Subject: New 600 W servo motor for our 200 V amplifiers

We make amplifiers and drive components for builders of packaging and handling machines. Our amplifier range lacks an AC servo motor of its own in the 600 W size, and we'd like you to design one. We expect to build 20,000 a year. We have press, casting, machining and winding lines, so tooling is no obstacle, but hand adjustment is.

It must give 600 W at 3000 rpm, peaks of 5.7 N m, and run up to 4000 rpm. The amplifier supplies 200 V, 4 A continuously and 12 A in peaks. At switch-on it needs the rotor's angle without a search move or a battery: 8192 counts a turn or finer, over BiSS C on RS-422, fed with 5 V. Brakes are outside the motor.

The machines are fixed. The motor sits on a 100 mm square pad with a 95 H7 bore and four M8 screws on a 115 mm circle, put in from the motor's side. The shaft end is 16 h6, 35 mm long, with its tip 40 mm from the mounting face, a 5 x 5 x 25 key and an M5 thread. Behind the face there's 190 mm of length. Leads apart, the motor may stand 2 mm beyond the pad's outline, except on top, where 70 mm above the shaft axis is free. A bonding strap comes with an M3 screw up to 10 mm long. Keep the motor under 4.8 kg without leads.

Belts pull with 320 N at the middle of the key, and some drives push with 280 N along the shaft. Bearings should last 20,000 hours at 3000 rpm.

The air is up to 40 °C, with dust and splashes: IP44, no fan. The motor is bolted to at least 300 x 300 x 12 mm of aluminium plate. The winding must stay within class B, with creepage to IEC 60664-1 for a 320 V link. Power ends on M4 studs, signals in our nine-way plug. Fitters must be able to change either lead without opening the motor.

This is a mid-priced product: cost matters, but a failed motor stops a line.

## Design

**1. What the ratings ask**

- Rated torque is 600 W / 314 rad/s = 1.91 N m. The peak is three times that.
- The belt pulls 24 mm in front of the mounting face. With bearing centres 12 and 120 mm behind it, the front bearing carries 320 x 144/108 = 427 N and the rear one 107 N.
- A 320 V link asks for 3.2 mm of creepage.

**2. Twelve short coils around an eight-pole rotor**

Each of the twelve teeth carries its own coil. The alternative, coils that span several slots, has end turns that cross each other. Even if the spare length could house them, that copper would add heat and no torque. Here the end turns stand only 8.1 mm beyond the stack.

The rotor is 39.5 mm across and 64 mm long in the magnets. Rated torque asks for a shear stress of 1.91 / (2 x π x 0.01975² x 0.064) = 12 kPa in the air gap, which is modest for a motor without a fan.

A 2.2 mm needle winds 33 turns of 0.85 mm wire through 3 mm slot mouths. That fills only 29% of the lined slot, but the stator stays in one piece and round. Four coils in series make a phase, in star. I estimate 0.53 N m per ampere at the shaft, so 1.91 N m takes 3.6 A and 5.7 N m takes 10.8 A.

Estimated at the air gap it is 0.56 N m per ampere, so the warm induced voltage at 4000 rpm is 0.56/√3 x 419 = 135 V between lines. Cold magnets raise it to 146 V. The drop in the winding's resistance and inductance at 10.8 A must still be worked out and added before 200 V can be called enough.

**3. Keeping half a millimetre of air all round**

The housing is an extruded 6063 frame between two die-cast A380 brackets. A one-piece cast housing would save a joint, but 1.5° of draft over 105 mm leaves 2.7 mm a side to machine away. An extrusion has no draft and brings its grooves and bolt ways free.

One 88 H6 bore holds both the stator and the front bracket's spigot, so the front bearing follows the stator. The laminations are 88.1 mm, +0.095/0, which gives 0.078 to 0.195 mm of interference. At 180 °C the frame grows 0.32 mm and the stack drops in. At 90 °C it loses 0.068 mm of grip, so at least 0.010 mm is left. That is little, so a 4 mm pin also keys the stack. Alone it would carry 5.7 / 0.044 = 130 N.

The frame's corners are relieved along its whole length, so the M8 screws go in from behind.

**4. Brittle magnets on a steel sleeve**

Two NdFeB rings are bonded unmagnetised and then magnetised on the finished rotor, skewed by 15° against cogging. Separate magnets would mean sixteen pieces to place, for eight poles in two rows. The 0.15 mm line of elastic adhesive cures at 130 °C, hotter than the motor runs, so the sleeve never grows against the rings. A 0.25 mm glass band holds them.

The sleeve is pressed on the shaft without a key. At its least interference it carries about 70 N m, twelve times the peak. A 5 mm land at each end takes the balancing holes.

**5. One bearing fixed, one floating**

- The front 6004 takes thrust both ways. A push into the motor goes through the circlip, the bearing and the keeper. Three M3 screws at 0.8 N m clamp the keeper with about 4 kN, against 280 N.
- The rear 6201 floats under a 50 N wave washer, because aluminium grows more than the steel shaft.
- Belt pull puts the highest bending stress in the C45 shaft at the 15.6 mm undercut behind the shaft end: 320 x 19 = 6.1 N m, or 16 MPa.

**6. Knowing the angle at switch-on**

An incremental encoder doesn't know the poles at standstill, and a resolver would need a converter to speak BiSS. I choose a reflective glass disc with an absolute track and 256 lines, each divided by 32 for 8192 counts. One chip under the board lights and reads it.

The chip accepts 0.4 mm of misplacement. The base's spigot can shift by 0.1 mm, the board on its screws by 0.1 mm and the disc by 0.03 mm, so nothing is set by hand across the shaft. Along it the chip accepts 0.5 mm, of which heat takes about 0.1 mm; the length tolerances from the front bearing to the board must still be added up. The disc's offset and the angle to the poles are measured at final test and stored.

**7. Heat without a fan**

The copper loses 3 x 3.6² x 0.66 Ω = 26 W cold, and about 34 W hot. Most heat leaves through the flange into the customer's plate. The side grooves lighten the frame and add surface, but narrow grooves of still air cool poorly. They leave at least 3.6 mm of wall over the stator seat.

**8. Two leads that come off from outside**

Each lead enters under its own cable block, held by three screws. Its plug passes a window into a socket: the power plug on the winding's connection board, the signal plug on the encoder board. The earth core has its own screw under the power block. A rubber bush grips each cable.

O-rings squeezed by 23% seal both spigots, a V-ring seals the shaft, and flat gaskets seal the cover and blocks. Sealing washers lie under the keeper's screws and the cover's two long ones. The block screws go in with thread sealant, because their holes open to the inside.

**Making, at 20,000 a year**

- Brackets, encoder cover, encoder base and cable blocks: die cast A380. Fits and sealing faces are machined where draft won't do.
- Frame: extruded, sawn, bored in one chucking, milled and drilled.
- Laminations: progressive die, M400-50A. Bearing keeper: stamped S355.
- Shaft: turned and ground. Rotor core and encoder hub: turned, with each bore and the seat that must run true to it in one chucking.
- End insulators: moulded PBT-GF30. Slot liners and wedges: cut from PET profile.
- Gaskets and labels: die cut. Bushes: moulded NBR. Both circuit boards: etched FR4.
- Bought: bearings, magnets, code disc, seals, plugs, pins and screws.

**Assembly and service**

1. Stack and bond the laminations. Add insulators, liners and pins, wind the coils, push in the wedges, solder on the connection board and varnish.
2. Press the pin into the frame, heat the frame and lower in the stator with its notch on the pin.
3. Press the core on the shaft, bond and band the magnets, balance, clean and magnetise.
4. Fit the keeper, bearings and circlip, then the front bracket and its keeper screws.
5. Guide the rotor into the stator with a fixture, since it is now magnetic. Add the rear bracket with its wave washer and tighten four M4 x 120 bolts.
6. Fit the encoder base, hub with disc, board and cover.
7. Plug in the leads, screw down the earth lug and close the blocks. Add V-ring, key and labels, then test.

To change a lead, take off its block, and for power also the earth screw.

**Check against the brief**

None of the changes called for below is in the model yet: it still has the 6004 with its present hub, keeper and shaft collar, and the power plug and socket with contacts 3 mm apart.

- 600 W at 3000 rpm, 5.7 N m peak, 4000 rpm within 4 A, 12 A and 200 V: to be tested; estimated 3.6 A and 10.8 A.
- Pad, bore, screws, shaft end and key: met in size, with a 100 mm flange, a 95 mm pilot, 9 mm holes on a 115 mm circle, and a 16 h6 end 35 mm long, its tip at 40 mm, with a 5 x 5 x 25 key and M5 thread. The pilot has no tolerance yet and needs one that suits the H7 bore, such as h7.
- Length 190 mm: met, 170 mm. Height 70 mm above the axis: met, 61.4 mm. At most 2 mm beyond the pad's outline: met, the frame is flush with it apart from its paint.
- Mass 4.8 kg: to be weighed; estimated 4.2 kg without leads.
- Belt pull of 320 N and push of 280 N: met for strength. Even tripled for the notch, the shaft's 16 MPa is 49 MPa, against about 250 MPa that C45 stands in reversed bending, and the keeper has 4 kN of clamp against 280 N.
- Bearing life 20,000 h: met for fatigue under belt pull, (9400/427)³ x 10⁶ / 180,000 = 59,000 h at the front. Missed if the full thrust also acts all the time: about 13,000 h. The front bearing must therefore become a 6204, which under about 750 N of equivalent load lasts (12,700/750)³ x 10⁶ / 180,000 = 27,000 h. It needs a larger hub, keeper and shaft collar and takes some of the spare length. The life of the grease in the warm motor is to be tested.
- Angle at switch-on, 8192 counts, BiSS C: to be tested. The chip is chosen for this, but its figures must be checked against its data sheet before the board is ordered. Hot play in the rear bearing can shift the reading by several counts.
- Creepage: met from the winding to a 64 mm stack, 3.5 mm against 3.2 mm. A stack may come out 0.5 mm longer, which can leave only 3.0 mm at one end, so a machine must measure each stack and cut its liners to suit. To be checked at the power plug and its socket, whose contacts are only 3 mm apart. In a straight line that is too short, so a pair with a wider pitch must replace them unless the maker's data prove a sufficient path over the plastic; the window may then have to grow, and the frame too if the pair stands higher than the 6.9 mm between the connection board and the rear bracket.
- Class B in 40 °C air: to be tested. I estimate 95 °C in the winding, but only on the stated plate. There is no temperature sensor, so the amplifier must guard against overload.
- IP44: to be tested. The plugs are rated for 105 °C and may see about 90 °C.
- M3 bonding screw: met. The 5 mm plate and 5 mm of relief behind it keep a 10 mm screw from bottoming.
- Leads changed from outside, M4 rings, nine-way plug: met.
- No hand adjustment: met for the encoder across the shaft, 0.23 mm against 0.4 mm, but not yet shown for its gap; the rotor is still balanced piece by piece. A machine that measures and drills by itself must do this, at some cost in tooling.
- Cost: not costed; parts, tooling and labour at 20,000 a year must be priced before release.

design.py (build123d, millimetres) builds the pieces and their assembly, and ends with product, the parts list, where each made piece names the folder of its shop programs. Its other words: bodies: what moves as one, the first standing still; joins: how the copies of a body hold; joints: a tree, each at 0 in the pose drawn; flexible: thin and springy; cables: drawn only; order: each copy with the way it comes from, and how far; show: about six seconds of the product at work; stands: false if it is held, hung or bolted down; mounted: what a wall, door or bench holds; in_place: wound, tied or threaded where it sits; carries: the load of its use; yearly: how many are made in a year; spec: the ratings, loads, sizes and flows of such a product; drives: what moves each axis; tools: tool points with their payload; tolerances: datums, sizes and fits that matter, by piece. Part 1 of 2:

FILE: design.py
"""Flange-mounted AC servo motor, 600 W at 3000 rpm, 200 V class, with an absolute optical encoder.

Pieces on the motor's axis have z along it, from the flange toward the encoder, and y up.
A size whose name ends in _AT is a distance behind the flange's mounting face.
"""

import math

from build123d import *


# Flange and outline
SQUARE = 100
HALF = SQUARE / 2
FLANGE_T, FLANGE_R = 10, 9
MOUNT_CIRCLE, MOUNT_D = 115, 9
PILOT_D, PILOT_H = 95, 3
LUG_X, LUG_Y = 32.5, 32  # where the flats end at the corner reliefs
RELIEF_R, LUG_R = 8, 1.2
BOLT_X, BOLT_Y = 28.5, 45  # through bolts
LEAD_IN = 0.5
STOCK = 0.5  # on cast faces that are machined
DRAFT_OUT, DRAFT_IN = 1.5, 3
CAST_R, RIB_T, RIBS = 1, 3, 6
PITCH = {2: 0.4, 2.5: 0.45, 3: 0.5, 4: 0.7, 5: 0.8}
CLEAR = {2: 2.2, 2.5: 2.9, 3: 3.4, 4: 4.5}
DRILL_POINT = 118

# Frame
FRAME_AT, FRAME_L = 15, 105
GROOVE_W, GROOVE_FIRST, GROOVE_PITCH, GROOVE_R = 2.6, 6.5, 5.2, 0.5
GROOVE_DEPTHS = (2.5, 3.5, 5, 6.5, 7.5)  # they follow the bore
TOP_GROOVE_X, TOP_GROOVE_W, TOP_GROOVE_DEPTH = 21.5, 3, 4
STATOR_D, REAR_BORE_D, RAW_BORE_D = 88, 87, 86  # stator seat, bore behind it, as extruded
BORE_LEAD = (0.5, 1)  # lead-in for the O-rings, across and along
BOLT_WAY_D = 5  # as extruded
EARTH_RELIEF_D, EARTH_RELIEF_L = 3.5, 5  # behind the rear bracket's earth hole, so that a screw up to M3x10 can't bottom

# Spigots of both brackets
SPIGOT_L, SPIGOT_PLAY = 6, 0.04
CORD, GLAND_DEPTH, GLAND_W, GLAND_FROM = 1.5, 1.15, 2.15, 1.5  # O-ring and its groove
FRONT_O_RING, REAR_O_RING = 85, 84

# Bearings: bore, outside, width, outside of the inner ring
FRONT_BEARING = (20, 42, 12, 27)  # 6004; its journal gives the shaft end a 2 mm shoulder
REAR_BEARING = (12, 32, 10, 18.4)  # 6201
FRONT_BEARING_AT, REAR_BEARING_AT = 6, 115
JOURNAL_FIT = 0.01  # k5
WAVE_OD, WAVE_ID, WAVE_T, WAVE_H = 31.6, 26.4, 0.4, 1.6  # 2.5 high when free, 50 N at this height
WAVE_INTO = 0.2  # drawn so far into the ring that it presses
CLIP_T, CLIP_GROOVE_D, CLIP_GROOVE_W = 1.2, 19, 1.3  # DIN 471 20 x 1.2
CLIP_LUG, CLIP_BACK, CLIP_HOLE, CLIP_WIDE, CLIP_GAP = 4, 2.6, 2, 4, 3.6
KEEPER_OD, KEEPER_ID, KEEPER_T, KEEPER_SCREW_R = 64, 37, 3, 26
KEEPER_AT = FRONT_BEARING_AT + FRONT_BEARING[2]
# The keeper bears on the outer ring alone, with the 4 kN of three screws at 0.8 N m. It then springs 0.1 mm at 185 MPa,
# and is still 0.1 clear of the hub with the narrowest ring (11.88) in the deepest seat (+0.05).
KEEPER_GAP = 0.4

# Front bracket, inside
FRONT_WEB_AT, WEB_T = 7, 4
FRONT_HUB_R, FRONT_RIM_R, PILOT_IN_R = 25.5, 41, 44.5
FENCE_RELIEF = 1.5  # cast chamfer in the spigot's mouth; it clears the front insulator's fence on the longest stack
NOSE_AT, NOSE_T, NOSE_HOLE_D, CLIP_ROOM_D = 2, 2.2, 21, 37  # the V-ring and the keeper's screws bear on the nose
BOSS_D = 7.5  # round screws
HUB_FACE_R = KEEPER_SCREW_R + BOSS_D / 2 + 1
BOLT_THREAD = 9.5
POCKET_DEPTH, POCKET_OUT, POCKET_FROM, POCKET_R = 11, 48, 15, 1  # they core the flange's corners from the front
SIDE_POCKET_TIP, TOP_POCKET_TIP, ROUND_POCKET, ROUND_POCKET_D = (39, 30), (25, 42), (31.5, 40), 4.5

# Rear bracket
REAR_AT = FRAME_AT + FRAME_L
PLATE_T, PLATE_EDGE_R = 5, 0.8
DECK_D, DECK_H = 74, 5  # round boss under the encoder
DECK_TOP = PLATE_T + DECK_H
COVER_PILOT_D, COVER_PILOT_H = 40.7, 2
REAR_HUB_R, REAR_RIM_R, REAR_HOLE_D = 20.5, 40, 16
REAR_SEAT_FLOOR = REAR_BEARING_AT + REAR_BEARING[2] + WAVE_H - REAR_AT
EARTH_HOLE = (44.5, 26.5)  # M3, for a bonding strap to the machine
COVER_THREAD = 9

# Stator: 12 slots, 4 coils in series a phase, in star. A 2.2 mm needle winds 33 turns of 0.85 mm wire (0.94 over its enamel) on
# each tooth, in layers of 12, 11, 7 and 3 where 37 have room: 29% of the lined slot is copper. 0.66 ohm a phase, 34 W hot at 3.6 A.
SLOTS, LAMINATIONS, LAMINATION_T = 12, 128, 0.5
STACK_AT, STACK_L = 31.5, LAMINATIONS * LAMINATION_T  # stacked to this length within 0.5, by adding or dropping sheets
STACK_END = STACK_AT + STACK_L
STATOR_FIT, STATOR_BORE_D = 0.1, 40.5  # shrink fit; it still grips with the frame at 90 C
BLANK_WEAR = 0.095  # the blanking die is made to size, so a lamination is never under it and grows by this at most
TOOTH_W, SLOT_TOP_R, SLOT_FLOOR_R, SLOT_CORNER_R = 6.2, 22.5, 38, 0.75
SLOT_MOUTH = 3  # the needle's lane keeps this width between the coils, down to the slot's floor
PIN_D, PIN_L, PIN_FIT, PIN_SUNK, PIN_AT = 4, 8, 0.02, 0.2, 47  # guides and keys the stator in the frame, under the rating label
NOTCH_W, NOTCH_DEPTH = 4.1, 2.7  # runs on the pin, and clocks the laminations in the stacking fixture
SLOT_ANGLE = 180 / SLOTS
COIL_FROM, COIL_TO = 25, 36.5  # along the tooth; 3.5 mm of creepage round the liner's lip
INSULATOR_OD, INSULATOR_ID, INSULATOR_T = 83, 41, 3.5  # 3.5 mm of creepage from the end turns to the stack
FENCE_T, FENCE_H, FENCE_R, MOULD_DRAFT = 1.3, 6.5, 40.1, 1  # it screens the end turns and seats the connection board
TAB_T, TAB_W, TAB_H = 3, 5.6, 3.5  # one at each side of the end turns
LINER_T = 0.5
LINER_OVER = INSULATOR_T - LINER_T
LINER_L = STACK_L + 2 * LINER_OVER
WEDGE_T, WEDGE_W, WEDGE_R, WEDGE_PLAY, WEDGE_OVER = 1, 4.4, 0.3, 0.2, 8.5  # its web parts the phases, end turns too
WEDGE_L = STACK_L + 2 * WEDGE_OVER

# Connections of the winding
TERMINAL_D, TERMINAL_L, TERMINAL_FIT, TERMINAL_Y = 1.1, 9, 0.01, -1.3  # a pin in each tab of the rear insulator
LINK_BOARD_OD, LINK_BOARD_ID, LINK_HOLE_D = 82.8, 42, 1.35
LINK_BOARD_AT = STACK_END + INSULATOR_T + FENCE_H
POWER_SOCKET_X, POWER_SOCKET_Y, POWER_PITCH = -7, 31, 3  # its middle pin
POWER_SOCKET, POWER_SOCKET_BACK, POWER_PLUG = (12.65, 9.9, 4.4), 1, (9.85, 7)  # Molex Micro-Fit+
POWER_PEG_D, POWER_PEG_Y = 3, 4.32  # Molex Micro-Fit
POWER_NOSE, POWER_NOSE_PLAY = (8.8, 7, 2.8), 0.1
LATCH_W, LATCH_T, LATCH_L, BARB_H, BARB_L, BARB_FROM = 3, 0.8, 11.5, 0.6, 1.5, 3

# Rotor: two ring magnets, magnetised on the finished rotor with 8 poles, skewed by 15 degrees against cogging
MAGNET_RINGS, MAGNET_OD, MAGNET_PLAY = 2, 39, 0.3  # the elastic glue line stretches as the core shrinks from its hot cure
MAGNET_L = STACK_L / MAGNET_RINGS
BAND_T = 0.25
CORE_D, CORE_BORE_D, CORE_FIT = 31.8, 20, 0.04  # pressed on oiled; the fit alone carries the torque
CORE_LIP_D = 34.6  # the magnets stop on it
# Each end of the core stands out as a balancing land. The rotor is balanced in these two planes to G2.5 (5 g mm at 4000 rpm),
# with half a key, by radial holes where it needs them: 3.5 across and 4 deep takes away 4 g mm.
BALANCE_L = 5
CORE_AT, CORE_L = STACK_AT - BALANCE_L, STACK_L + 2 * BALANCE_L

# Shaft
SHAFT_END_D, SHAFT_OUT, SHAFT_END_L = 16, 40, 35  # h6
END_KEY = (5, 5, 25, 3)  # DIN 6885 A: width, height, length, depth in the shaft
END_KEY_AT, KEY_FIT = -24, 0.03  # keyway P9
END_THREAD, HUB_THREAD = 20, 8  # M5 and M3
COLLAR_D, NECK_D, STUB_D = 24, 16, 10.5
HUB_AT, HUB_SEAT_D, HUB_SEAT_L, HUB_PLAY = 137, 8, 6, 0.02
SHAFT_TAIL = HUB_AT + HUB_SEAT_L
V_RING_ID, V_RING_OD, V_RING_W = 19.4, 28, 6  # V-20A, stretched onto the shaft; it ends 1 mm behind the shoulder

# Encoder: one opto-ASIC under the board lights a reflective disc and reads its absolute track and its 256 lines. It works within
# 0.4 mm of its place and 0.5 mm of its gap, so nothing is set by hand; the disc's run-out and the angle to the poles are stored.
BASE_AT = REAR_AT + DECK_TOP + COVER_PILOT_H
BASE_D, BASE_T, BASE_HOLE_D, BASE_SPIGOT_L, BASE_PLAY = 39, 2.5, 12.5, 1.5, 0.2
BASE_GATE_X = BASE_D / 2 - 0.3
BASE_SCREW_R, POST_R, POST_D, POST_TOP, POST_THREAD = 11.5, 16.4, 4.6, 18, 5.5
BOARD_D, BOARD_T = 38.6, 1.6
BOARD_AT = BASE_AT + POST_TOP
TRACK_R, SENSOR_H, SENSOR_GAP = 10.7, 0.9, 1.75
DISC_D, DISC_BORE_D, DISC_T = 26, 11.6, 1
DISC_AT = BOARD_AT - SENSOR_H - SENSOR_GAP - DISC_T
HUB_D, HUB_BORE_L, HUB_SINK_D, HUB_SINK_L, GLUE_PLAY = 17, 6.3, 6, 2.5, 0.04
HUB_L = DISC_AT + DISC_T - HUB_AT
WAYS, WAY_PITCH, SOCKET_X, SOCKET_Y = 7, 1, -1, 12.5  # its mouth looks up at the window
SOCKET, BOARD_PLUG, SOCKET_FLOOR, PLUG_GRIP = (9, 4.2, 5.4), (7.8, 2.6, 5.5), 2.4, 0.04  # Molex Pico-Clasp
SOCKET_AT = BOARD_AT + BOARD_T + SOCKET[1] / 2

# Encoder cover
COVER_AT, COVER_L = REAR_AT + DECK_TOP, 40
COVER_R, COVER_END_R = 23.5, 21.5
COVER_HALF, COVER_END_HALF, COVER_TOP = 20.2, 19.6, 27
COVER_CORNER_R, COVER_BLEND_R, COVER_EDGE_R = 2, 4, 1.3
COVER_WALL, COVER_THIN_WALL, COVER_END_T = 3, 2, 4
COVER_PAD_X, COVER_PAD_Y, COVER_PAD_FROM = 8, 19, 16  # corner pads for the block's screws
COVER_SCREW, COVER_SINK_D, COVER_SINK_L = (15, 22), 7.5, 3
EAR_SCREW, EAR_D, EAR_T, EAR_FOOT_D = (17, -23.5), 8, 3.5, 7
COVER_GASKET_T, COVER_GAP, GASKET_W = 1, 0.8, 3.1  # 50 Shore A, squeezed by a fifth
STRUT_X, STRUT_Y, STRUT_W, STRUT_FOOT = 11, 22.3, 3.6, 2.6  # they carry the long screws' pull down to the bracket

# Cable blocks and bushes
BLOCK_L, BLOCK_W, BLOCK_H, BLOCK_R, BLOCK_EDGE_R = 32, 24, 11, 1.5, 0.6
BLOCK_SCREW_X, BLOCK_SCREW_Y, BLOCK_SINK_D, BLOCK_SINK_L = 11, 7.25, 6.6, 2.4
BLOCK_WALL, BLOCK_ROOM_X, BLOCK_ROOM_Y, BLOCK_HOLE_D = 1.8, 6.5, 2.8, 3.2
POWER_BLOCK_AT, ENCODER_BLOCK_AT = 106, 157.25
POWER_CABLE_D, ENCODER_CABLE_D, CABLE_H, TUNNEL_D = 7.6, 6.8, 4.4, 8.8
GASKET_T, GASKET_GAP = 0.5, 0.4  # 70 Shore A; the three screws squeeze it by a fifth
BUSH_D, BUSH_OUT = 9.2, 2.5
BUSH_GRIP, BUSH_FLANGE_W, BUSH_FLANGE_H, BUSH_FLANGE_T = 0.25, 12, 7.5, 2
# Each lead's plug passes a window under its block. Its edge is broken, and plug and bush hold the cores clear of it.
# x and y from the block's middle, width and length
POWER_WINDOW, ENCODER_WINDOW, WINDOW_R = (POWER_SOCKET_X, -4, 12, 8), (SOCKET_X, 3.5, 10, 7), 2.5
GASKET_OPENING = [(-13, -8.5, 2), (4, -8.5, 2), (4, 9, 2), (-6, 9, 2), (-6, 2, 3), (-13, 2, 2)]  # clears either window and the earth lug
EARTH_SCREW, EARTH_LUG_ANGLE = (0.5, 5.8), 215  # under the power block, on a face that is masked from paint

# Labels
LABEL_T, LABEL_R = 0.1, 0.8
RATING_LABEL, RATING_LABEL_AT = (29, 24), 55.5
CAUTION_LABEL, CAUTION_LABEL_Y = (21, 17.5), 1.5

# Screws: head across and high, by thread
PAN_HEAD = {2: (4, 1.6), 2.5: (5, 2.1), 3: (5.6, 2.4)}  # ISO 7045
JIS_HEAD = {3: (5.5, 2), 4: (7, 2.6)}  # JIS B 1111
SEMS_WASHERS = {3: ((5.5, 0.7), (7, 0.5)), 4: ((7, 1), (8, 0.8))}  # JIS B 1188, captive spring and plain washer: across, thick
BOLT_L, COVER_SCREW_L, EAR_SCREW_L, EARTH_SCREW_L = 120, 45, 12, 8
SEAL_WASHER_D, SEAL_WASHER_T = 6.4, 1  # under screws that pass to the inside; its steel ring carries the load
CAP_HEAD, CAP_KEY = (5.5, 3), 2.5  # ISO 4762 M3

# Ends of the leads
CORE_WIRE_D, SIGNAL_D, TAIL_D = 2, 0.8, 0.94
LEAD_PLUG, LEAD_PLUG_PITCH = (14, 14, 24), 4.2  # nine ways, 3 x 3
RING, EARTH_RING, RING_T = (4.3, 8, 7), (3.2, 5.5, 5.8), 0.75  # M4 and M3: hole, outside, neck
BARREL_D, BARREL_L, BARREL_LAP, SLEEVE_D, SLEEVE_L = 3.3, 4.8, 0.8, 4.3, 10

UP = (Align.CENTER, Align.CENTER, Align.MIN)
DOWN = (Align.CENTER, Align.CENTER, Align.MAX)


def polar(radius, angle):
    return radius * math.cos(math.radians(angle)), radius * math.sin(math.radians(angle))


def lean(height, angle):
    return height * math.tan(math.radians(angle))


def on_tooth(tooth, along):
    """x and y of a point on the line of a tooth's terminal pins."""
    return polar(math.hypot(along, TERMINAL_Y), tooth + math.degrees(math.atan2(TERMINAL_Y, along)))


def facing_front(z):
    return Plane(origin=(0, 0, z), x_dir=(-1, 0, 0), z_dir=(0, 0, -1))


def drill_depth(size, thread):
    """A blind hole is drilled three pitches deeper than it is tapped."""
    return thread + 3 * PITCH[size]


MOUNT_HOLES = [polar(MOUNT_CIRCLE / 2, 45 + 90 * k) for k in range(4)]
BOLTS = [(sx * BOLT_X, sy * BOLT_Y) for sy in (1, -1) for sx in (-1, 1)]
KEEPER_SCREWS = [polar(KEEPER_SCREW_R, 90 + 120 * k) for k in range(3)]
COVER_SCREWS = [(side * COVER_SCREW[0], COVER_SCREW[1]) for side in (-1, 1)]
EAR_SCREWS = [(side * EAR_SCREW[0], EAR_SCREW[1]) for side in (-1, 1)]
BASE_SCREWS = [(side * BASE_SCREW_R, 0) for side in (-1, 1)]
POSTS = [polar(POST_R, 30 + 120 * k) for k in range(3)]
TEETH = [90 - 2 * SLOT_ANGLE * k for k in range(SLOTS)]
START, FINISH = COIL_TO + TAB_T / 2, COIL_FROM - TAB_T / 2  # the tabs and pins for a coil's two tails, along its tooth
TERMINALS = [on_tooth(tooth, tail) for tooth in TEETH for tail in (START, FINISH)]
BLOCK_SCREWS = [(BLOCK_SCREW_X, -BLOCK_SCREW_Y), (BLOCK_SCREW_X, BLOCK_SCREW_Y), (-BLOCK_SCREW_X, BLOCK_SCREW_Y)]


def rounded_polygon(corners, plane=Plane.XY):
    """A face from corners (u, v) or (u, v, radius)."""
    with BuildSketch(plane) as face:
        with BuildLine():
            Polyline([corner[:2] for corner in corners], close=True)
        make_face()
        for radius in sorted({corner[2] for corner in corners if len(corner) > 2}):
            spots = [corner[:2] for corner in corners if corner[2:] == (radius,)]
            fillet([v for v in face.vertices() if any(math.dist((v.X, v.Y), spot) < 1e-6 for spot in spots)], radius)
    return face.sketch


def half_section(corners):
    """A face of (radius, z) corners, to be revolved about z."""
    return rounded_polygon(corners, Plane.XZ)


def all_round(quarter):
    """An outline from its first quarter, mirrored about both axes."""
    half = quarter + [(-x, y, *r) for x, y, *r in reversed(quarter)]
    return half + [(x, -y, *r) for x, y, *r in reversed(half)]


CORNER_RELIEF = [(HALF, LUG_Y, LUG_R), (LUG_X, LUG_Y, RELIEF_R), (LUG_X, HALF, LUG_R)]
BRACKET_OUTLINE = all_round(CORNER_RELIEF)
SIDE_GROOVES = [
    (x, GROOVE_FIRST + k * GROOVE_PITCH + side * GROOVE_W / 2, GROOVE_R)
    for k, depth in enumerate(GROOVE_DEPTHS)
    for x, side in ((HALF, -1), (HALF - depth, -1), (HALF - depth, 1), (HALF, 1))
]
TOP_GROOVE = [
    (TOP_GROOVE_X + side * TOP_GROOVE_W / 2, HALF - depth, GROOVE_R)
    for side, depth in ((1, 0), (1, TOP_GROOVE_DEPTH), (-1, TOP_GROOVE_DEPTH), (-1, 0))
]
FRAME_OUTLINE = all_round(SIDE_GROOVES + CORNER_RELIEF + TOP_GROOVE)
CORNER_REACH = HALF * math.sqrt(2)


def spigot_cut(bore, face, way):
    """What the lathe takes from a bracket's joint face, spigot and O-ring groove; the spigot points along way."""
    r, root = (bore - SPIGOT_PLAY) / 2, bore / 2 - GLAND_DEPTH
    steps = [
        (CORNER_REACH, 0), (r, 0), (r, GLAND_FROM), (root, GLAND_FROM), (root, GLAND_FROM + GLAND_W), (r, GLAND_FROM + GLAND_W),
        (r, SPIGOT_L - LEAD_IN), (r - LEAD_IN, SPIGOT_L), (0, SPIGOT_L), (0, SPIGOT_L + 1), (CORNER_REACH, SPIGOT_L + 1),
    ]
    return half_section([(radius, face + way * z) for radius, z in steps])


def radial_ribs(plane, inner, outer, first):
    with BuildSketch(plane) as ribs:
        with PolarLocations((inner + outer) / 2, RIBS, first):
            Rectangle(outer - inner, RIB_T)
    return ribs.sketch


def flange_pockets():
    side = [(POCKET_OUT, POCKET_FROM), (POCKET_OUT, SIDE_POCKET_TIP[1]), SIDE_POCKET_TIP]
    top = [(POCKET_FROM, POCKET_OUT), TOP_POCKET_TIP, (TOP_POCKET_TIP[0], POCKET_OUT)]
    face = Plane.XY.offset(-STOCK)
    with BuildPart() as pockets:
        for corners in (side, top):
            extrude(rounded_polygon([(*corner, POCKET_R) for corner in corners], face), amount=POCKET_DEPTH + STOCK, taper=DRAFT_IN)
        with BuildSketch(face), Locations(ROUND_POCKET):
            Circle(ROUND_POCKET_D / 2)
        extrude(amount=FLANGE_T - 2 + STOCK, taper=DRAFT_IN)
        mirror(about=Plane.YZ)
        mirror(about=Plane.XZ)
    return pockets.part


def front_casting():
    """The front bracket as it leaves the die, parted behind the ears."""
    front, rear, web_end = -PILOT_H - STOCK, FRAME_AT + SPIGOT_L + STOCK, FRONT_WEB_AT + WEB_T
    hub_end, seat_floor, nose, nose_end = KEEPER_AT - KEEPER_GAP + STOCK, FRONT_BEARING_AT + STOCK, NOSE_AT - STOCK, NOSE_AT + NOSE_T
    pilot_r, spigot_r, seat_r = PILOT_D / 2 + STOCK, STATOR_D / 2 + STOCK, FRONT_BEARING[1] / 2 - STOCK / 2
    relief = FENCE_RELIEF + STOCK
    with BuildPart() as casting:
        with BuildSketch(facing_front(FLANGE_T)):
            RectangleRounded(SQUARE, SQUARE, FLANGE_R)
        extrude(amount=FLANGE_T + STOCK, taper=DRAFT_OUT)
        extrude(rounded_polygon(BRACKET_OUTLINE, Plane.XY.offset(FLANGE_T)), amount=FRAME_AT + STOCK - FLANGE_T, taper=DRAFT_OUT)
        revolve(half_section([
            (0, front), (pilot_r - lean(PILOT_H, DRAFT_IN), front), (pilot_r, -STOCK),
            (spigot_r, FRAME_AT + STOCK), (spigot_r - lean(SPIGOT_L, DRAFT_OUT), rear), (0, rear),
        ]), Axis.Z)
        # recess in the front face, round the nose that the V-ring runs on
        revolve(half_section([
            (0, front), (PILOT_IN_R, front), (PILOT_IN_R - lean(FRONT_WEB_AT - front, DRAFT_IN), FRONT_WEB_AT, CAST_R),
            (FRONT_HUB_R, FRONT_WEB_AT, CAST_R), (FRONT_HUB_R - lean(FRONT_WEB_AT - nose, DRAFT_IN), nose), (0, nose),
        ]), Axis.Z, mode=Mode.SUBTRACT)
        # hollow behind the web, cored bearing seat and room for the circlip
        revolve(half_section([
            (0, rear), (FRONT_RIM_R + relief, rear), (FRONT_RIM_R - lean(relief, DRAFT_IN), rear - relief),
            (FRONT_RIM_R - lean(rear - web_end, DRAFT_IN), web_end, CAST_R),
            (FRONT_HUB_R, web_end, CAST_R), (FRONT_HUB_R - lean(hub_end - web_end, DRAFT_IN), hub_end), (seat_r, hub_end),
            (seat_r - lean(hub_end - seat_floor, DRAFT_IN), seat_floor, CAST_R), (CLIP_ROOM_D / 2, seat_floor),
            (CLIP_ROOM_D / 2 - lean(seat_floor - nose_end, DRAFT_IN), nose_end, CAST_R), (0, nose_end),
        ]), Axis.Z, mode=Mode.SUBTRACT)
        extrude(radial_ribs(facing_front(FRONT_WEB_AT), FRONT_HUB_R - 2, PILOT_IN_R + 1, 0), amount=FRONT_WEB_AT - NOSE_AT - STOCK, taper=DRAFT_IN)
        extrude(radial_ribs(Plane.XY.offset(web_end), FRONT_HUB_R - 2, FRONT_RIM_R + 1, 90), amount=FRAME_AT - web_end, taper=DRAFT_IN)
        # bosses for the keeper's screws, and seats for their sealing washers
        for plane, height in ((Plane.XY.offset(web_end), hub_end - web_end), (facing_front(FRONT_WEB_AT), FRONT_WEB_AT - nose)):
            with BuildSketch(plane):
                with PolarLocations(KEEPER_SCREW_R, len(KEEPER_SCREWS), 90):
                    Circle(BOSS_D / 2)
            extrude(amount=height, taper=DRAFT_IN)
        with BuildSketch(Plane.XY.offset(-STOCK)):  # cored mounting holes
            with Locations(MOUNT_HOLES):
                Circle((MOUNT_D - STOCK) / 2)
        extrude(amount=FLANGE_T + STOCK, taper=DRAFT_IN, mode=Mode.SUBTRACT)
        add(flange_pockets(), mode=Mode.SUBTRACT)
    return casting.part


def make_front_bracket():
    pilot_r, seat_r, hub_end = PILOT_D / 2, FRONT_BEARING[1] / 2, KEEPER_AT - KEEPER_GAP
    with BuildPart() as bracket:
        add(front_casting())
        # mounting face, pilot, and the nose's face for the V-ring and the sealing washers
        revolve(half_section([
            (0, NOSE_AT), (HUB_FACE_R, NOSE_AT), (HUB_FACE_R, -PILOT_H), (pilot_r - LEAD_IN, -PILOT_H), (pilot_r, LEAD_IN - PILOT_H),
            (pilot_r, 0), (CORNER_REACH, 0), (CORNER_REACH, -PILOT_H - 1), (0, -PILOT_H - 1),
        ]), Axis.Z, mode=Mode.SUBTRACT)
        revolve(spigot_cut(STATOR_D, FRAME_AT, 1), Axis.Z, mode=Mode.SUBTRACT)
        # shaft hole and bearing seat, H6
        revolve(half_section([
            (0, -1), (NOSE_HOLE_D / 2, -1), (NOSE_HOLE_D / 2, FRONT_BEARING_AT), (seat_r, FRONT_BEARING_AT), (seat_r, hub_end - LEAD_IN),
            (seat_r + LEAD_IN, hub_end), (HUB_FACE_R, hub_end), (HUB_FACE_R, hub_end + 1), (0, hub_end + 1),
        ]), Axis.Z, mode=Mode.SUBTRACT)
        with Locations(MOUNT_HOLES):
            Cylinder(MOUNT_D / 2, FLANGE_T, align=UP, mode=Mode.SUBTRACT)
        with Locations(KEEPER_SCREWS):
            Cylinder(CLEAR[3] / 2, KEEPER_AT, align=UP, mode=Mode.SUBTRACT)
        with Locations([(x, y, FRAME_AT) for x, y in BOLTS]):
            Cylinder(4 / 2, BOLT_THREAD, align=DOWN, mode=Mode.SUBTRACT)
            Cylinder((4 - PITCH[4]) / 2, drill_depth(4, BOLT_THREAD), align=DOWN, mode=Mode.SUBTRACT)
    return bracket.part


def frame_bore():
    """Radius and z of the bore, from the front: stator seat, shoulder, rear register."""
    seat_r, rear_r, shoulder = STATOR_D / 2, REAR_BORE_D / 2, STACK_END - FRAME_AT
    return [
        (seat_r + BORE_LEAD[0], 0), (seat_r, BORE_LEAD[1]), (seat_r, shoulder), (rear_r, shoulder),
        (rear_r, FRAME_L - BORE_LEAD[1]), (rear_r + BORE_LEAD[0], FRAME_L),
    ]


def window_outline(window, height, z):
    """On the face under a block whose middle is at z."""
    x, y, width, length = window
    with BuildSketch(Plane(origin=(x, height, z - y), x_dir=(1, 0, 0), z_dir=(0, 1, 0))) as outline:
        RectangleRounded(width, length, WINDOW_R)
    return outline.sketch


def make_frame():
    block_z = POWER_BLOCK_AT - FRAME_AT
    with BuildPart() as frame:
        extrude(rounded_polygon(FRAME_OUTLINE), amount=FRAME_L, dir=(0, 0, 1))
        revolve(half_section([(0, 0), *frame_bore(), (0, FRAME_L)]), Axis.Z, mode=Mode.SUBTRACT)
        with Locations(BOLTS):
            Cylinder(BOLT_WAY_D / 2, FRAME_L, align=UP, mode=Mode.SUBTRACT)
        with Locations((*EARTH_HOLE, FRAME_L - EARTH_RELIEF_L)):
            Cylinder(EARTH_RELIEF_D / 2, EARTH_RELIEF_L, align=UP, mode=Mode.SUBTRACT)
            Cone(0, EARTH_RELIEF_D / 2, lean(EARTH_RELIEF_D / 2, 90 - DRILL_POINT / 2), align=DOWN, mode=Mode.SUBTRACT)
        extrude(window_outline(POWER_WINDOW, HALF, block_z), amount=-HALF / 2, mode=Mode.SUBTRACT)
        with Locations(Location((0, HALF, block_z), (-90, 0, 0))):  # under the power block
            with Locations([*BLOCK_SCREWS, EARTH_SCREW]):
                Cylinder(3 / 2, HALF / 2, align=DOWN, mode=Mode.SUBTRACT)
            with Locations((0, POWER_BLOCK_AT - PIN_AT)):  # reamed for the stator's pin
                Cylinder((PIN_D - PIN_FIT) / 2, HALF / 2, align=DOWN, mode=Mode.SUBTRACT)
    return frame.part


def rear_hollow():
    """The room round the rear hub, between the ribs and the bosses for the cover's screws."""
    front, deep, shallow, step_r = -SPIGOT_L - STOCK, DECK_TOP - WEB_T, PLATE_T - WEB_T, DECK_D / 2 - WEB_T
    with BuildPart() as hollow:
        revolve(half_section([
            (REAR_HUB_R, front), (REAR_RIM_R, front), (REAR_RIM_R - lean(shallow - front, DRAFT_IN), shallow, CAST_R),
            (step_r + lean(deep - shallow, DRAFT_IN), shallow, CAST_R), (step_r, deep, CAST_R),
            (REAR_HUB_R + lean(deep - front, DRAFT_IN), deep, CAST_R),
        ]), Axis.Z)
        extrude(radial_ribs(facing_front(deep), REAR_HUB_R - 1, REAR_RIM_R + 1, 30), amount=deep + 2, taper=DRAFT_IN, mode=Mode.SUBTRACT)
        with BuildSketch(facing_front(deep)):
            for x, y in COVER_SCREWS + EAR_SCREWS:  # each boss runs from the hub to the step
                angle = math.degrees(math.atan2(y, x))
                SlotCenterPoint(polar((REAR_HUB_R + step_r) / 2 - 1, angle), polar(step_r - 1, angle), BOSS_D)
        extrude(amount=deep + WEB_T, taper=DRAFT_IN, mode=Mode.SUBTRACT)
    return hollow.part


def rear_casting():
    """The rear bracket as it leaves the die, parted at its joint face."""
    front, top, seat_floor = -SPIGOT_L - STOCK, DECK_TOP + COVER_PILOT_H + STOCK, REAR_SEAT_FLOOR - STOCK
    deck_r, pilot_r, spigot_r, seat_r = DECK_D / 2, COVER_PILOT_D / 2 + STOCK, REAR_BORE_D / 2 + STOCK, REAR_BEARING[1] / 2 - STOCK / 2
    with BuildPart() as casting:
        extrude(rounded_polygon(BRACKET_OUTLINE, Plane.XY.offset(-STOCK)), amount=PLATE_T + STOCK, taper=DRAFT_OUT)
        fillet(casting.edges().group_by(Axis.Z)[-1], PLATE_EDGE_R)
        revolve(half_section([
            (0, front), (spigot_r - lean(SPIGOT_L, DRAFT_OUT), front), (spigot_r, -STOCK), (spigot_r, PLATE_T),
            (deck_r + lean(DECK_H, DRAFT_IN), PLATE_T, CAST_R), (deck_r, DECK_TOP + STOCK, CAST_R + STOCK),
            (pilot_r, DECK_TOP + STOCK), (pilot_r - lean(COVER_PILOT_H, DRAFT_IN), top), (0, top),
        ]), Axis.Z)
        add(rear_hollow(), mode=Mode.SUBTRACT)
        # cored bearing seat
        revolve(half_section([
            (0, front), (seat_r, front), (seat_r - lean(seat_floor - front, DRAFT_IN), seat_floor, CAST_R), (0, seat_floor),
        ]), Axis.Z, mode=Mode.SUBTRACT)
    return casting.part


def make_rear_bracket():
    top, pilot_r, seat_r = DECK_TOP + COVER_PILOT_H, COVER_PILOT_D / 2, REAR_BEARING[1] / 2
    with BuildPart() as bracket:
        add(rear_casting())
        revolve(spigot_cut(REAR_BORE_D, 0, -1), Axis.Z, mode=Mode.SUBTRACT)
        # bearing seat, H6, shaft hole, and the face and pilot for the encoder
        revolve(half_section([
            (0, -SPIGOT_L), (seat_r + LEAD_IN, -SPIGOT_L), (seat_r, LEAD_IN - SPIGOT_L), (seat_r, REAR_SEAT_FLOOR),
            (REAR_HOLE_D / 2, REAR_SEAT_FLOOR), (REAR_HOLE_D / 2, top - LEAD_IN), (REAR_HOLE_D / 2 + LEAD_IN, top),
            (pilot_r - LEAD_IN, top), (pilot_r, top - LEAD_IN), (pilot_r, DECK_TOP), (HALF, DECK_TOP), (HALF, top + 1), (0, top + 1),
        ]), Axis.Z, mode=Mode.SUBTRACT)
        with Locations(BOLTS):
            Cylinder(CLEAR[4] / 2, PLATE_T, align=UP, mode=Mode.SUBTRACT)
        with Locations(EARTH_HOLE):
            Cylinder(3 / 2, PLATE_T, align=UP, mode=Mode.SUBTRACT)
        with Locations(BASE_SCREWS):
            Cylinder(2.5 / 2, top, align=UP, mode=Mode.SUBTRACT)
        with Locations([(x, y, DECK_TOP) for x, y in COVER_SCREWS + EAR_SCREWS]):
            Cylinder(3 / 2, COVER_THREAD, align=DOWN, mode=Mode.SUBTRACT)
            Cylinder((3 - PITCH[3]) / 2, drill_depth(3, COVER_THREAD), align=DOWN, mode=Mode.SUBTRACT)
    return bracket.part


def slot_half_width(radius, inset=0):
    """Of a slot that lies along x, between parallel-sided teeth."""
    return lean(radius, SLOT_ANGLE) - (TOOTH_W / 2 + inset) / math.cos(math.radians(SLOT_ANGLE))


def slot_outline():
    mouth = STATOR_BORE_D / 2 - 1.5
    side = [
        (mouth, SLOT_MOUTH / 2), (SLOT_TOP_R, SLOT_MOUTH / 2, LAMINATION_T / 2),
        (SLOT_TOP_R, slot_half_width(SLOT_TOP_R), SLOT_CORNER_R), (SLOT_FLOOR_R, slot_half_width(SLOT_FLOOR_R), SLOT_CORNER_R),
    ]
    return [(x, -y, *r) for x, y, *r in side] + side[::-1]


def slotted_ring(outside, inside):
    slot = rounded_polygon(slot_outline())
    with BuildSketch() as ring:
        Circle(outside / 2)
        Circle(inside / 2, mode=Mode.SUBTRACT)
        with PolarLocations(0, SLOTS, SLOT_ANGLE):
            add(slot, mode=Mode.SUBTRACT)
    return ring.sketch


def notch_outline():
    floor, beyond = STATOR_D / 2 - NOTCH_DEPTH, STATOR_D / 2 + 1
    return [(side * NOTCH_W / 2, y, 0.5) for side, y in ((-1, floor), (1, floor), (1, beyond), (-1, beyond))]


def make_lamination():
    with BuildPart() as lamination:
        extrude(slotted_ring(STATOR_D + STATOR_FIT, STATOR_BORE_D), amount=LAMINATION_T)
        extrude(rounded_polygon(notch_outline()), amount=LAMINATION_T, mode=Mode.SUBTRACT)
    return lamination.part


def make_stator_pin():
    with BuildPart() as pin:
        Cylinder(PIN_D / 2, PIN_L, align=UP)
        chamfer(pin.edges().filter_by(GeomType.CIRCLE), 0.4)
    return pin.part


def make_end_insulator():
    with BuildPart() as insulator:
        extrude(slotted_ring(INSULATOR_OD, INSULATOR_ID), amount=INSULATOR_T, taper=MOULD_DRAFT)
        taper = lean(FENCE_H, MOULD_DRAFT)
        revolve(half_section([  # fence behind the coils
            (FENCE_R, INSULATOR_T), (FENCE_R + FENCE_T, INSULATOR_T),
            (FENCE_R + FENCE_T - taper, INSULATOR_T + FENCE_H), (FENCE_R + taper, INSULATOR_T + FENCE_H),
        ]), Axis.Z)
        with BuildSketch(Plane.XY.offset(INSULATOR_T)):  # two tabs on each tooth keep the turns in their place
            for tail in (START, FINISH):
                with PolarLocations(tail, SLOTS):
                    Rectangle(TAB_T, TAB_W)
        extrude(amount=TAB_H, taper=MOULD_DRAFT)
        with Locations([(x, y, INSULATOR_T) for x, y in TERMINALS]):
            Cylinder((TERMINAL_D - TERMINAL_FIT) / 2, TAB_H, align=UP, mode=Mode.SUBTRACT)
    return insulator.part


def liner_section():
    """Lines the slot's floor and sides; its lips lie under the tooth tips and carry the wedge."""
    floor, top, inner_r = SLOT_FLOOR_R - LINER_T, SLOT_TOP_R + LINER_T, SLOT_CORNER_R - LINER_T
    side = [
        (floor, slot_half_width(floor, LINER_T), inner_r), (top, slot_half_width(top, LINER_T), inner_r), (top, SLOT_MOUTH / 2),
        (SLOT_TOP_R, SLOT_MOUTH / 2), (SLOT_TOP_R, slot_half_width(SLOT_TOP_R), SLOT_CORNER_R),
        (SLOT_FLOOR_R, slot_half_width(SLOT_FLOOR_R), SLOT_CORNER_R),
    ]
    return rounded_polygon(side + [(x, -y, *r) for x, y, *r in reversed(side)])


def make_slot_liner():
    with BuildPart() as liner:
        extrude(liner_section(), amount=LINER_L, dir=(0, 0, 1))
    return liner.part


def wedge_section():
    """Its head shuts the slot's mouth; its web stands in the needle's lane, between two phases."""
    lip, tip = SLOT_TOP_R + LINER_T, SLOT_FLOOR_R - LINER_T - WEDGE_PLAY
    side = [(lip, WEDGE_W / 2), (lip + WEDGE_T, WEDGE_W / 2), (lip + WEDGE_T, WEDGE_T / 2), (tip, WEDGE_T / 2)]
    return rounded_polygon([(x, -y, WEDGE_R) for x, y in side] + [(x, y, WEDGE_R) for x, y in reversed(side)])


def make_slot_wedge():
    with BuildPart() as wedge:
        extrude(wedge_section(), amount=WEDGE_L, dir=(0, 0, 1))
    return wedge.part


def coil_build(radius):
    """Thickness of the winding at that place along the tooth."""
    return lean(radius, SLOT_ANGLE) - SLOT_MOUTH / 2 / math.cos(math.radians(SLOT_ANGLE)) - TOOTH_W / 2 - LINER_T


def make_coil():
    width, length = TOOTH_W + 2 * LINER_T, STACK_L + 2 * INSULATOR_T
    with BuildPart() as coil:
        with BuildSketch(Plane.YZ.offset(COIL_TO)):
            build = coil_build(COIL_TO)
            RectangleRounded(width + 2 * build, length + 2 * build, build + LINER_T)
        with BuildSketch(Plane.YZ.offset(COIL_FROM)):
            build = coil_build(COIL_FROM)
            RectangleRounded(width + 2 * build, length + 2 * build, build + LINER_T)
        loft(ruled=True)
        with BuildSketch(Plane.YZ):
            RectangleRounded(width, length, LINER_T)
        extrude(amount=COIL_TO, mode=Mode.SUBTRACT)
    return coil.part


def make_terminal_pin():
    """Its barbs, which bite into the tab, are left off."""
    with BuildPart() as pin:
        Cylinder(TERMINAL_D / 2, TERMINAL_L, align=UP)
        chamfer(pin.edges().filter_by(GeomType.CIRCLE), 0.2)
    return pin.part


def make_connection_board():
    with BuildPart() as board:
        with BuildSketch():
            Circle(LINK_BOARD_OD / 2)
            Circle(LINK_BOARD_ID / 2, mode=Mode.SUBTRACT)
            with Locations(TERMINALS):
                Circle(LINK_HOLE_D / 2, mode=Mode.SUBTRACT)
            with Locations((POWER_SOCKET_X, POWER_SOCKET_Y + POWER_PEG_Y)):
                Circle(POWER_PEG_D / 2, mode=Mode.SUBTRACT)
        extrude(amount=BOARD_T)
    return board.part


POWER_MOUTH = POWER_SOCKET[1] - POWER_SOCKET_BACK


def nose_outline(more=0):
    """Across the power plug's nose, at the socket's mouth; one corner is cut as a key."""
    width, _, height = POWER_NOSE
    x, low, high = (width + more) / 2, (POWER_SOCKET[2] - height - more) / 2, (POWER_SOCKET[2] + height + more) / 2
    return rounded_polygon([(-x, low), (x - 1, low), (x, low + 1), (x, high), (-x, high)], Plane.XZ.offset(-POWER_MOUTH))


def make_power_socket():
    """Lies on the board with its mouth toward +y; its peg and solder tails are left off."""
    top, catch = POWER_SOCKET[2], POWER_MOUTH - BARB_FROM
    with BuildPart() as socket:
        with Locations((0, -POWER_SOCKET_BACK)):
            Box(*POWER_SOCKET, align=(Align.CENTER, Align.MIN, Align.MIN))
        extrude(nose_outline(POWER_NOSE_PLAY), amount=POWER_NOSE[1], dir=(0, -1, 0), mode=Mode.SUBTRACT)
        extrude(rounded_polygon([(catch, top), (catch + BARB_L, top), (catch, top + BARB_H)], Plane.YZ), amount=LATCH_W / 2, both=True)
    return socket.part


def make_power_plug():
    """Drawn as it sits in its socket, latched behind the barb."""
    top, end, catch = POWER_SOCKET[2], POWER_MOUTH + POWER_PLUG[1], POWER_MOUTH - BARB_FROM - POWER_NOSE_PLAY / 2
    under, root = top + BARB_H + POWER_NOSE_PLAY, end - POWER_PLUG[1] / 2
    with BuildPart() as plug:
        with Locations((0, POWER_MOUTH)):
            Box(*POWER_PLUG, top, align=(Align.CENTER, Align.MIN, Align.MIN))
        extrude(nose_outline(), amount=POWER_NOSE[1] - POWER_NOSE_PLAY, dir=(0, -1, 0))
        extrude(rounded_polygon([
            (end - LATCH_L, under), (catch, top + POWER_NOSE_PLAY), (catch, under), (root - LATCH_T, under), (root - LATCH_T, top),
            (root, top), (root, under), (end, under), (end, under + LATCH_T), (end - LATCH_L, under + LATCH_T),
        ], Plane.YZ), amount=LATCH_W / 2, both=True)
        with Locations(Location((0, end, top / 2), (-90, 0, 0))), GridLocations(POWER_PITCH, 0, 3, 1):
            Cylinder(CORE_WIRE_D / 2 + POWER_NOSE_PLAY, POWER_PLUG[1] / 2, align=DOWN, mode=Mode.SUBTRACT)
    return plug.part


# Each step of the shaft: diameter, and where it ends
SHAFT_STEPS = [
    (SHAFT_END_D, SHAFT_END_L - SHAFT_OUT),
    (FRONT_BEARING[0] + JOURNAL_FIT, KEEPER_AT),
    (COLLAR_D, CORE_AT),
    (CORE_BORE_D + CORE_FIT, CORE_AT + CORE_L),
    (NECK_D, REAR_BEARING_AT),
    (REAR_BEARING[0] + JOURNAL_FIT, REAR_BEARING_AT + REAR_BEARING[2]),
    (STUB_D, HUB_AT),
    (HUB_SEAT_D - HUB_PLAY, SHAFT_TAIL),
]
GROUND_STEPS = (0, 1, 3, 5, 7)
SHAFT_CHAMFER, UNDERCUT_W, UNDERCUT_DEPTH = 0.3, CLIP_GROOVE_W, 0.2
END_CENTRE_D, TAIL_CENTRE_D = 7, 4.4  # 60 degree centres for turning and grinding


def shaft_profile(stock=0):
    """Radius and z from the tip to the tail, with a chamfer on every outer corner; stock: left on the ground steps."""
    more = [stock * (k in GROUND_STEPS) for k in range(len(SHAFT_STEPS))]
    radii = [d / 2 for d, _ in SHAFT_STEPS]
    points = [(radii[0] - LEAD_IN, -SHAFT_OUT), (radii[0] + more[0], LEAD_IN + more[0] - SHAFT_OUT)]
    for k, (_, z) in enumerate(SHAFT_STEPS):
        here, after = radii[k], radii[k + 1] if k + 1 < len(radii) else 0
        if after > here:
            points += [(here + more[k], z), (after - SHAFT_CHAMFER, z), (after + more[k + 1], z + SHAFT_CHAMFER + more[k + 1])]
        else:
            points += [(here + more[k], z - SHAFT_CHAMFER - more[k]), (here - SHAFT_CHAMFER, z)] + ([(after + more[k + 1], z)] if after else [])
    return points


def shaft_grooves():
    """Root diameter, start and width: the circlip's groove, and an undercut at the shoulder of each ground step."""
    grooves = [(CLIP_GROOVE_D, FRONT_BEARING_AT - CLIP_GROOVE_W, CLIP_GROOVE_W)]
    for k in GROUND_STEPS:
        d, end = SHAFT_STEPS[k]
        grooves.append((round(d - 2 * UNDERCUT_DEPTH, 1), end - UNDERCUT_W if end < CORE_AT else SHAFT_STEPS[k - 1][1], UNDERCUT_W))
    return grooves


def make_shaft():
    with BuildPart() as shaft:
        revolve(half_section([(0, -SHAFT_OUT), *shaft_profile(), (0, SHAFT_TAIL)]), Axis.Z)
        for root, start, width in shaft_grooves():
            with BuildSketch(Plane.XY.offset(start)):
                Circle(COLLAR_D / 2)
                Circle(root / 2, mode=Mode.SUBTRACT)
            extrude(amount=width, mode=Mode.SUBTRACT)
        width, _, length, depth = END_KEY
        with BuildSketch(Plane(origin=(0, SHAFT_END_D / 2 - depth, END_KEY_AT), x_dir=(0, 0, 1), z_dir=(0, 1, 0))):
            SlotOverall(length, width - KEY_FIT)
        extrude(amount=2 * depth, mode=Mode.SUBTRACT)
        for end, size, thread, centre in (
            (Plane.XY.offset(-SHAFT_OUT), 5, END_THREAD, END_CENTRE_D),
            (facing_front(SHAFT_TAIL), 3, HUB_THREAD, TAIL_CENTRE_D),
        ):
            with Locations(end):
                Cylinder(size / 2, thread, align=UP, mode=Mode.SUBTRACT)
                Cylinder((size - PITCH[size]) / 2, drill_depth(size, thread), align=UP, mode=Mode.SUBTRACT)
                Cone(centre / 2, 0, lean(centre / 2, 60), align=UP, mode=Mode.SUBTRACT)
    return shaft.part


def make_rotor_core():
    bore_r, r, lip_r = CORE_BORE_D / 2, CORE_D / 2, CORE_LIP_D / 2
    with BuildPart() as core:
        revolve(half_section([
            (bore_r + LEAD_IN, 0), (lip_r - LEAD_IN, 0), (lip_r, LEAD_IN), (lip_r, BALANCE_L), (r, BALANCE_L),
            (r, CORE_L - LEAD_IN), (r - LEAD_IN, CORE_L), (bore_r + LEAD_IN, CORE_L), (bore_r, CORE_L - LEAD_IN), (bore_r, LEAD_IN),
        ]), Axis.Z)
    return core.part


def make_magnet():
    with BuildPart() as magnet:
        add(ring(MAGNET_OD, CORE_D + MAGNET_PLAY, MAGNET_L))
        chamfer(magnet.edges().filter_by(GeomType.CIRCLE).sort_by(SortBy.RADIUS)[:2], LEAD_IN)
    return magnet.part


def ring(outside, inside, length):
    with BuildPart() as tube:
        with BuildSketch():
            Circle(outside / 2)
            Circle(inside / 2, mode=Mode.SUBTRACT)
        extrude(amount=length)
    return tube.part


def make_magnet_band():
    return ring(MAGNET_OD + 2 * BAND_T, MAGNET_OD, STACK_L)


def make_bearing_keeper():
    with BuildPart() as keeper:
        with BuildSketch():
            Circle(KEEPER_OD / 2)
            Circle(KEEPER_ID / 2, mode=Mode.SUBTRACT)
            with Locations(KEEPER_SCREWS):
                Circle(3 / 2, mode=Mode.SUBTRACT)
        extrude(amount=KEEPER_T)
    return keeper.part


def ball_row(bearing):
    """Radius of the ball circle, and of a ball."""
    bore, outside, _, _ = bearing
    return (bore + outside) / 4, 0.15 * (outside - bore)


def make_inner_ring(bearing):
    bore, _, width, land = bearing
    circle, ball = ball_row(bearing)
    with BuildPart() as inner:
        add(ring(land, bore, width))
        fillet(inner.edges().filter_by(GeomType.CIRCLE).sort_by(SortBy.RADIUS)[:2], 0.6)
        with Locations((0, 0, width / 2)):  # raceway
            Torus(circle, ball + 0.04, mode=Mode.SUBTRACT)
    return inner.part


def make_outer_ring(bearing):
    """With its seals, which lie a little below its faces; the balls are drawn as one ring."""
    _, outside, width, land = bearing
    rim = (outside + land) / 4
    with BuildPart() as outer:
        revolve(half_section([
            (land / 2 + 0.05, 0.3), (rim, 0.3), (rim, 0), (outside / 2, 0, 0.6),
            (outside / 2, width, 0.6), (rim, width), (rim, width - 0.3), (land / 2 + 0.05, width - 0.3),
        ]), Axis.Z)
        with Locations((0, 0, width / 2)):
            Torus(*ball_row(bearing))
    return outer.part


def wave_edge(radius):
    rise = (WAVE_H + WAVE_INTO - WAVE_T) / 2
    return Edge.make_spline([(*polar(radius, a), rise + rise * math.cos(math.radians(3 * a))) for a in range(0, 360, 10)], periodic=True)


def make_wave_washer():
    with BuildPart() as washer:
        extrude(Face.make_surface_from_curves(wave_edge(WAVE_ID / 2), wave_edge(WAVE_OD / 2)), amount=WAVE_T, dir=(0, 0, 1))
    return washer.part

def make_circlip():
    inner, across = CLIP_GROOVE_D / 2, (CLIP_GAP + CLIP_WIDE) / 2
    with BuildPart() as clip:
        with BuildSketch() as flat:
            with Locations((0, 0.2 * CLIP_BACK)):
                Circle(inner + 0.8 * CLIP_BACK)
            with Locations((-across, -0.6 * inner), (across, -0.6 * inner)):
                Rectangle(CLIP_WIDE, inner + CLIP_LUG, align=(Align.CENTER, Align.MAX))
            Circle(inner + CLIP_LUG, mode=Mode.INTERSECT)
            Circle(inner, mode=Mode.SUBTRACT)
            Rectangle(CLIP_GAP, inner + 2 * CLIP_LUG, align=(Align.CENTER, Align.MAX), mode=Mode.SUBTRACT)
            fillet(flat.vertices(), 0.15 * CLIP_BACK)
            down = math.sqrt((inner + CLIP_LUG - CLIP_HOLE) ** 2 - across**2)
            with Locations((-across, -down), (across, -down)):
                Circle(CLIP_HOLE / 2, mode=Mode.SUBTRACT)
        extrude(amount=CLIP_T)
    return clip.part


def make_shaft_key():
    width, height, length, _ = END_KEY
    with BuildPart() as key:
        with BuildSketch():
            SlotOverall(length, width)
        extrude(amount=height)
        chamfer(key.edges().group_by(Axis.Z)[0] + key.edges().group_by(Axis.Z)[-1], 0.3)
    return key.part


def make_o_ring(bore):
    with BuildPart() as o_ring:
        Torus((bore + CORD) / 2, CORD / 2)
    return o_ring.part


def make_v_ring():
    inner, outer = V_RING_ID / 2, V_RING_OD / 2
    with BuildPart() as seal:
        revolve(half_section([  # the lip is drawn a little into the face that it runs on
            (inner, -V_RING_W), (outer - 1, -V_RING_W), (outer, -2.8), (inner + 1.2, -2.5), (outer, -0.6), (outer, 0.1), (outer - 0.6, 0.1), (inner, -1.6),
        ]), Axis.Z)
    return seal.part


def base_casting():
    """The encoder base as it leaves the die, parted at its seating face."""
    r, spigot_r, hole_r = BASE_D / 2, (REAR_HOLE_D - BASE_PLAY) / 2, BASE_HOLE_D / 2
    with BuildPart() as casting:
        revolve(half_section([
            (hole_r, 0), (hole_r + lean(BASE_SPIGOT_L, DRAFT_IN), -BASE_SPIGOT_L), (spigot_r - 0.3, -BASE_SPIGOT_L), (spigot_r, 0.3 - BASE_SPIGOT_L),
            (spigot_r, 0), (r, 0), (r - lean(BASE_T, DRAFT_IN), BASE_T), (hole_r + lean(BASE_T, DRAFT_IN), BASE_T),
        ]), Axis.Z)
        with Locations([(x, y, BASE_T) for x, y in POSTS]):
            Cone(POST_D / 2 + lean(POST_TOP - BASE_T, DRAFT_OUT), POST_D / 2, POST_TOP - BASE_T, align=UP)
        with Locations((BASE_GATE_X, 0)):  # flat for the gate
            Box(1, BASE_D, BASE_T, align=(Align.MIN, Align.CENTER, Align.MIN), mode=Mode.SUBTRACT)
        with Locations(BASE_SCREWS):
            Cone(CLEAR[2.5] / 2, CLEAR[2.5] / 2 + lean(BASE_T, DRAFT_IN), BASE_T, align=UP, mode=Mode.SUBTRACT)
    return casting.part


def make_encoder_base():
    with BuildPart() as base:
        add(base_casting())
        with Locations([(x, y, POST_TOP) for x, y in POSTS]):
            Cylinder(2 / 2, POST_THREAD, align=DOWN, mode=Mode.SUBTRACT)
            Cylinder((2 - PITCH[2]) / 2, drill_depth(2, POST_THREAD), align=DOWN, mode=Mode.SUBTRACT)
    return base.part


def make_encoder_hub():
    r, pilot_r, bore_r, edge = HUB_D / 2, (DISC_BORE_D - GLUE_PLAY) / 2, HUB_SEAT_D / 2, SHAFT_CHAMFER
    with BuildPart() as hub:
        revolve(half_section([
            (bore_r + edge, 0), (r - edge, 0), (r, edge), (r, HUB_L - DISC_T), (pilot_r, HUB_L - DISC_T), (pilot_r, HUB_L - edge),
            (pilot_r - edge, HUB_L), (HUB_SINK_D / 2, HUB_L), (HUB_SINK_D / 2, HUB_L - HUB_SINK_L), (CLEAR[3] / 2, HUB_L - HUB_SINK_L),
            (CLEAR[3] / 2, HUB_BORE_L), (bore_r, HUB_BORE_L), (bore_r, edge),
        ]), Axis.Z)
    return hub.part


def make_code_disc():
    return ring(DISC_D, DISC_BORE_D, DISC_T)


def make_encoder_board():
    with BuildPart() as board:
        with BuildSketch():
            Circle(BOARD_D / 2)
            with Locations(POSTS):
                Circle(CLEAR[2] / 2, mode=Mode.SUBTRACT)
        extrude(amount=BOARD_T)
    return board.part


def plug_outline(less=0):
    with BuildSketch() as outline:
        Rectangle(BOARD_PLUG[0] - less, BOARD_PLUG[1] - less)
        with Locations((0, BOARD_PLUG[1] / 2)), GridLocations(BOARD_PLUG[0] - 2, 0, 2, 1):  # keys
            Rectangle(1, 0.8)
    return outline.sketch


def make_board_socket():
    with BuildPart() as socket:
        Box(*SOCKET, align=UP)
        extrude(Plane.XY.offset(SOCKET_FLOOR) * plug_outline(PLUG_GRIP), amount=SOCKET[2], mode=Mode.SUBTRACT)
    return socket.part


def make_board_plug():
    with BuildPart() as plug:
        extrude(plug_outline(), amount=BOARD_PLUG[2])
        with Locations((0, 0, BOARD_PLUG[2])), GridLocations(WAY_PITCH, 0, WAYS, 1):
            Box(SIGNAL_D, 1.6, 1, align=DOWN, mode=Mode.SUBTRACT)
    return plug.part


def cover_outline(z, radius, half, top, corner=COVER_CORNER_R, blend=COVER_BLEND_R):
    """Round below and square above."""
    with BuildSketch(Plane.XY.offset(z)) as outline:
        with Locations(Rot(0, 0, 90)):
            Circle(radius)
        Rectangle(2 * half, top, align=(Align.CENTER, Align.MIN))
        fillet(outline.vertices().group_by(Axis.Y)[-1], corner)
        fillet(outline.vertices().filter_by(lambda v: abs(abs(v.X) - half) < 1e-6 and v.Y < top / 1.5), blend)
    return outline.sketch


def cover_room():
    """The inside of the cover, with its corner pads and their struts."""
    end = COVER_L - COVER_END_T
    taper = lean(end - COVER_GAP, DRAFT_OUT)
    sizes = (COVER_R - COVER_WALL, COVER_HALF - COVER_THIN_WALL, COVER_TOP - COVER_THIN_WALL)
    with BuildPart() as room:
        loft([cover_outline(COVER_GAP, *sizes, 2), cover_outline(end, *(size - taper for size in sizes), 2)], ruled=True)
        fillet(room.edges().group_by(Axis.Z)[-1], CAST_R)
        with BuildSketch(facing_front(COVER_L)):
            with Locations([(side * (COVER_PAD_X + 10), COVER_PAD_Y + 5) for side in (-1, 1)]):
                RectangleRounded(20, 10, 2)
        extrude(amount=COVER_L - COVER_PAD_FROM, taper=DRAFT_OUT, mode=Mode.SUBTRACT)
        with BuildSketch(facing_front(COVER_PAD_FROM)):
            with Locations([(side * STRUT_X, STRUT_Y - STRUT_W / 2) for side in (-1, 1)]):
                RectangleRounded(STRUT_W, 2 * STRUT_W, 0.6, align=(Align.CENTER, Align.MIN))
        extrude(amount=COVER_PAD_FROM - COVER_GAP, taper=DRAFT_OUT, mode=Mode.SUBTRACT)
    return room.part


def cover_casting():
    """The cover as it leaves the die, parted at its rim."""
    draft = COVER_HALF - COVER_END_HALF
    with BuildPart() as casting:
        loft([
            cover_outline(COVER_GAP, COVER_R, COVER_HALF, COVER_TOP + STOCK / 2 + draft),
            cover_outline(COVER_L, COVER_END_R, COVER_END_HALF, COVER_TOP + STOCK / 2),
        ], ruled=True)
        fillet(casting.edges().group_by(Axis.Z)[-1], COVER_EDGE_R)
        with BuildSketch(Plane.XY.offset(COVER_GAP)):
            for x, y in EAR_SCREWS:
                SlotCenterPoint((0.85 * x, 0.85 * y), (x, y), EAR_D)
        extrude(amount=EAR_T - COVER_GAP, taper=DRAFT_IN)
        add(cover_room(), mode=Mode.SUBTRACT)
        # four feet set the gasket's squeeze
        with Locations(EAR_SCREWS):
            Cone(EAR_FOOT_D / 2 - lean(COVER_GAP, 10), EAR_FOOT_D / 2, COVER_GAP, align=UP)
        with BuildSketch(facing_front(COVER_GAP)):
            with Locations([(side * STRUT_X, STRUT_Y) for side in (-1, 1)]):
                RectangleRounded(STRUT_FOOT, STRUT_FOOT, 0.3)
        extrude(amount=COVER_GAP, taper=DRAFT_IN)
    return casting.part
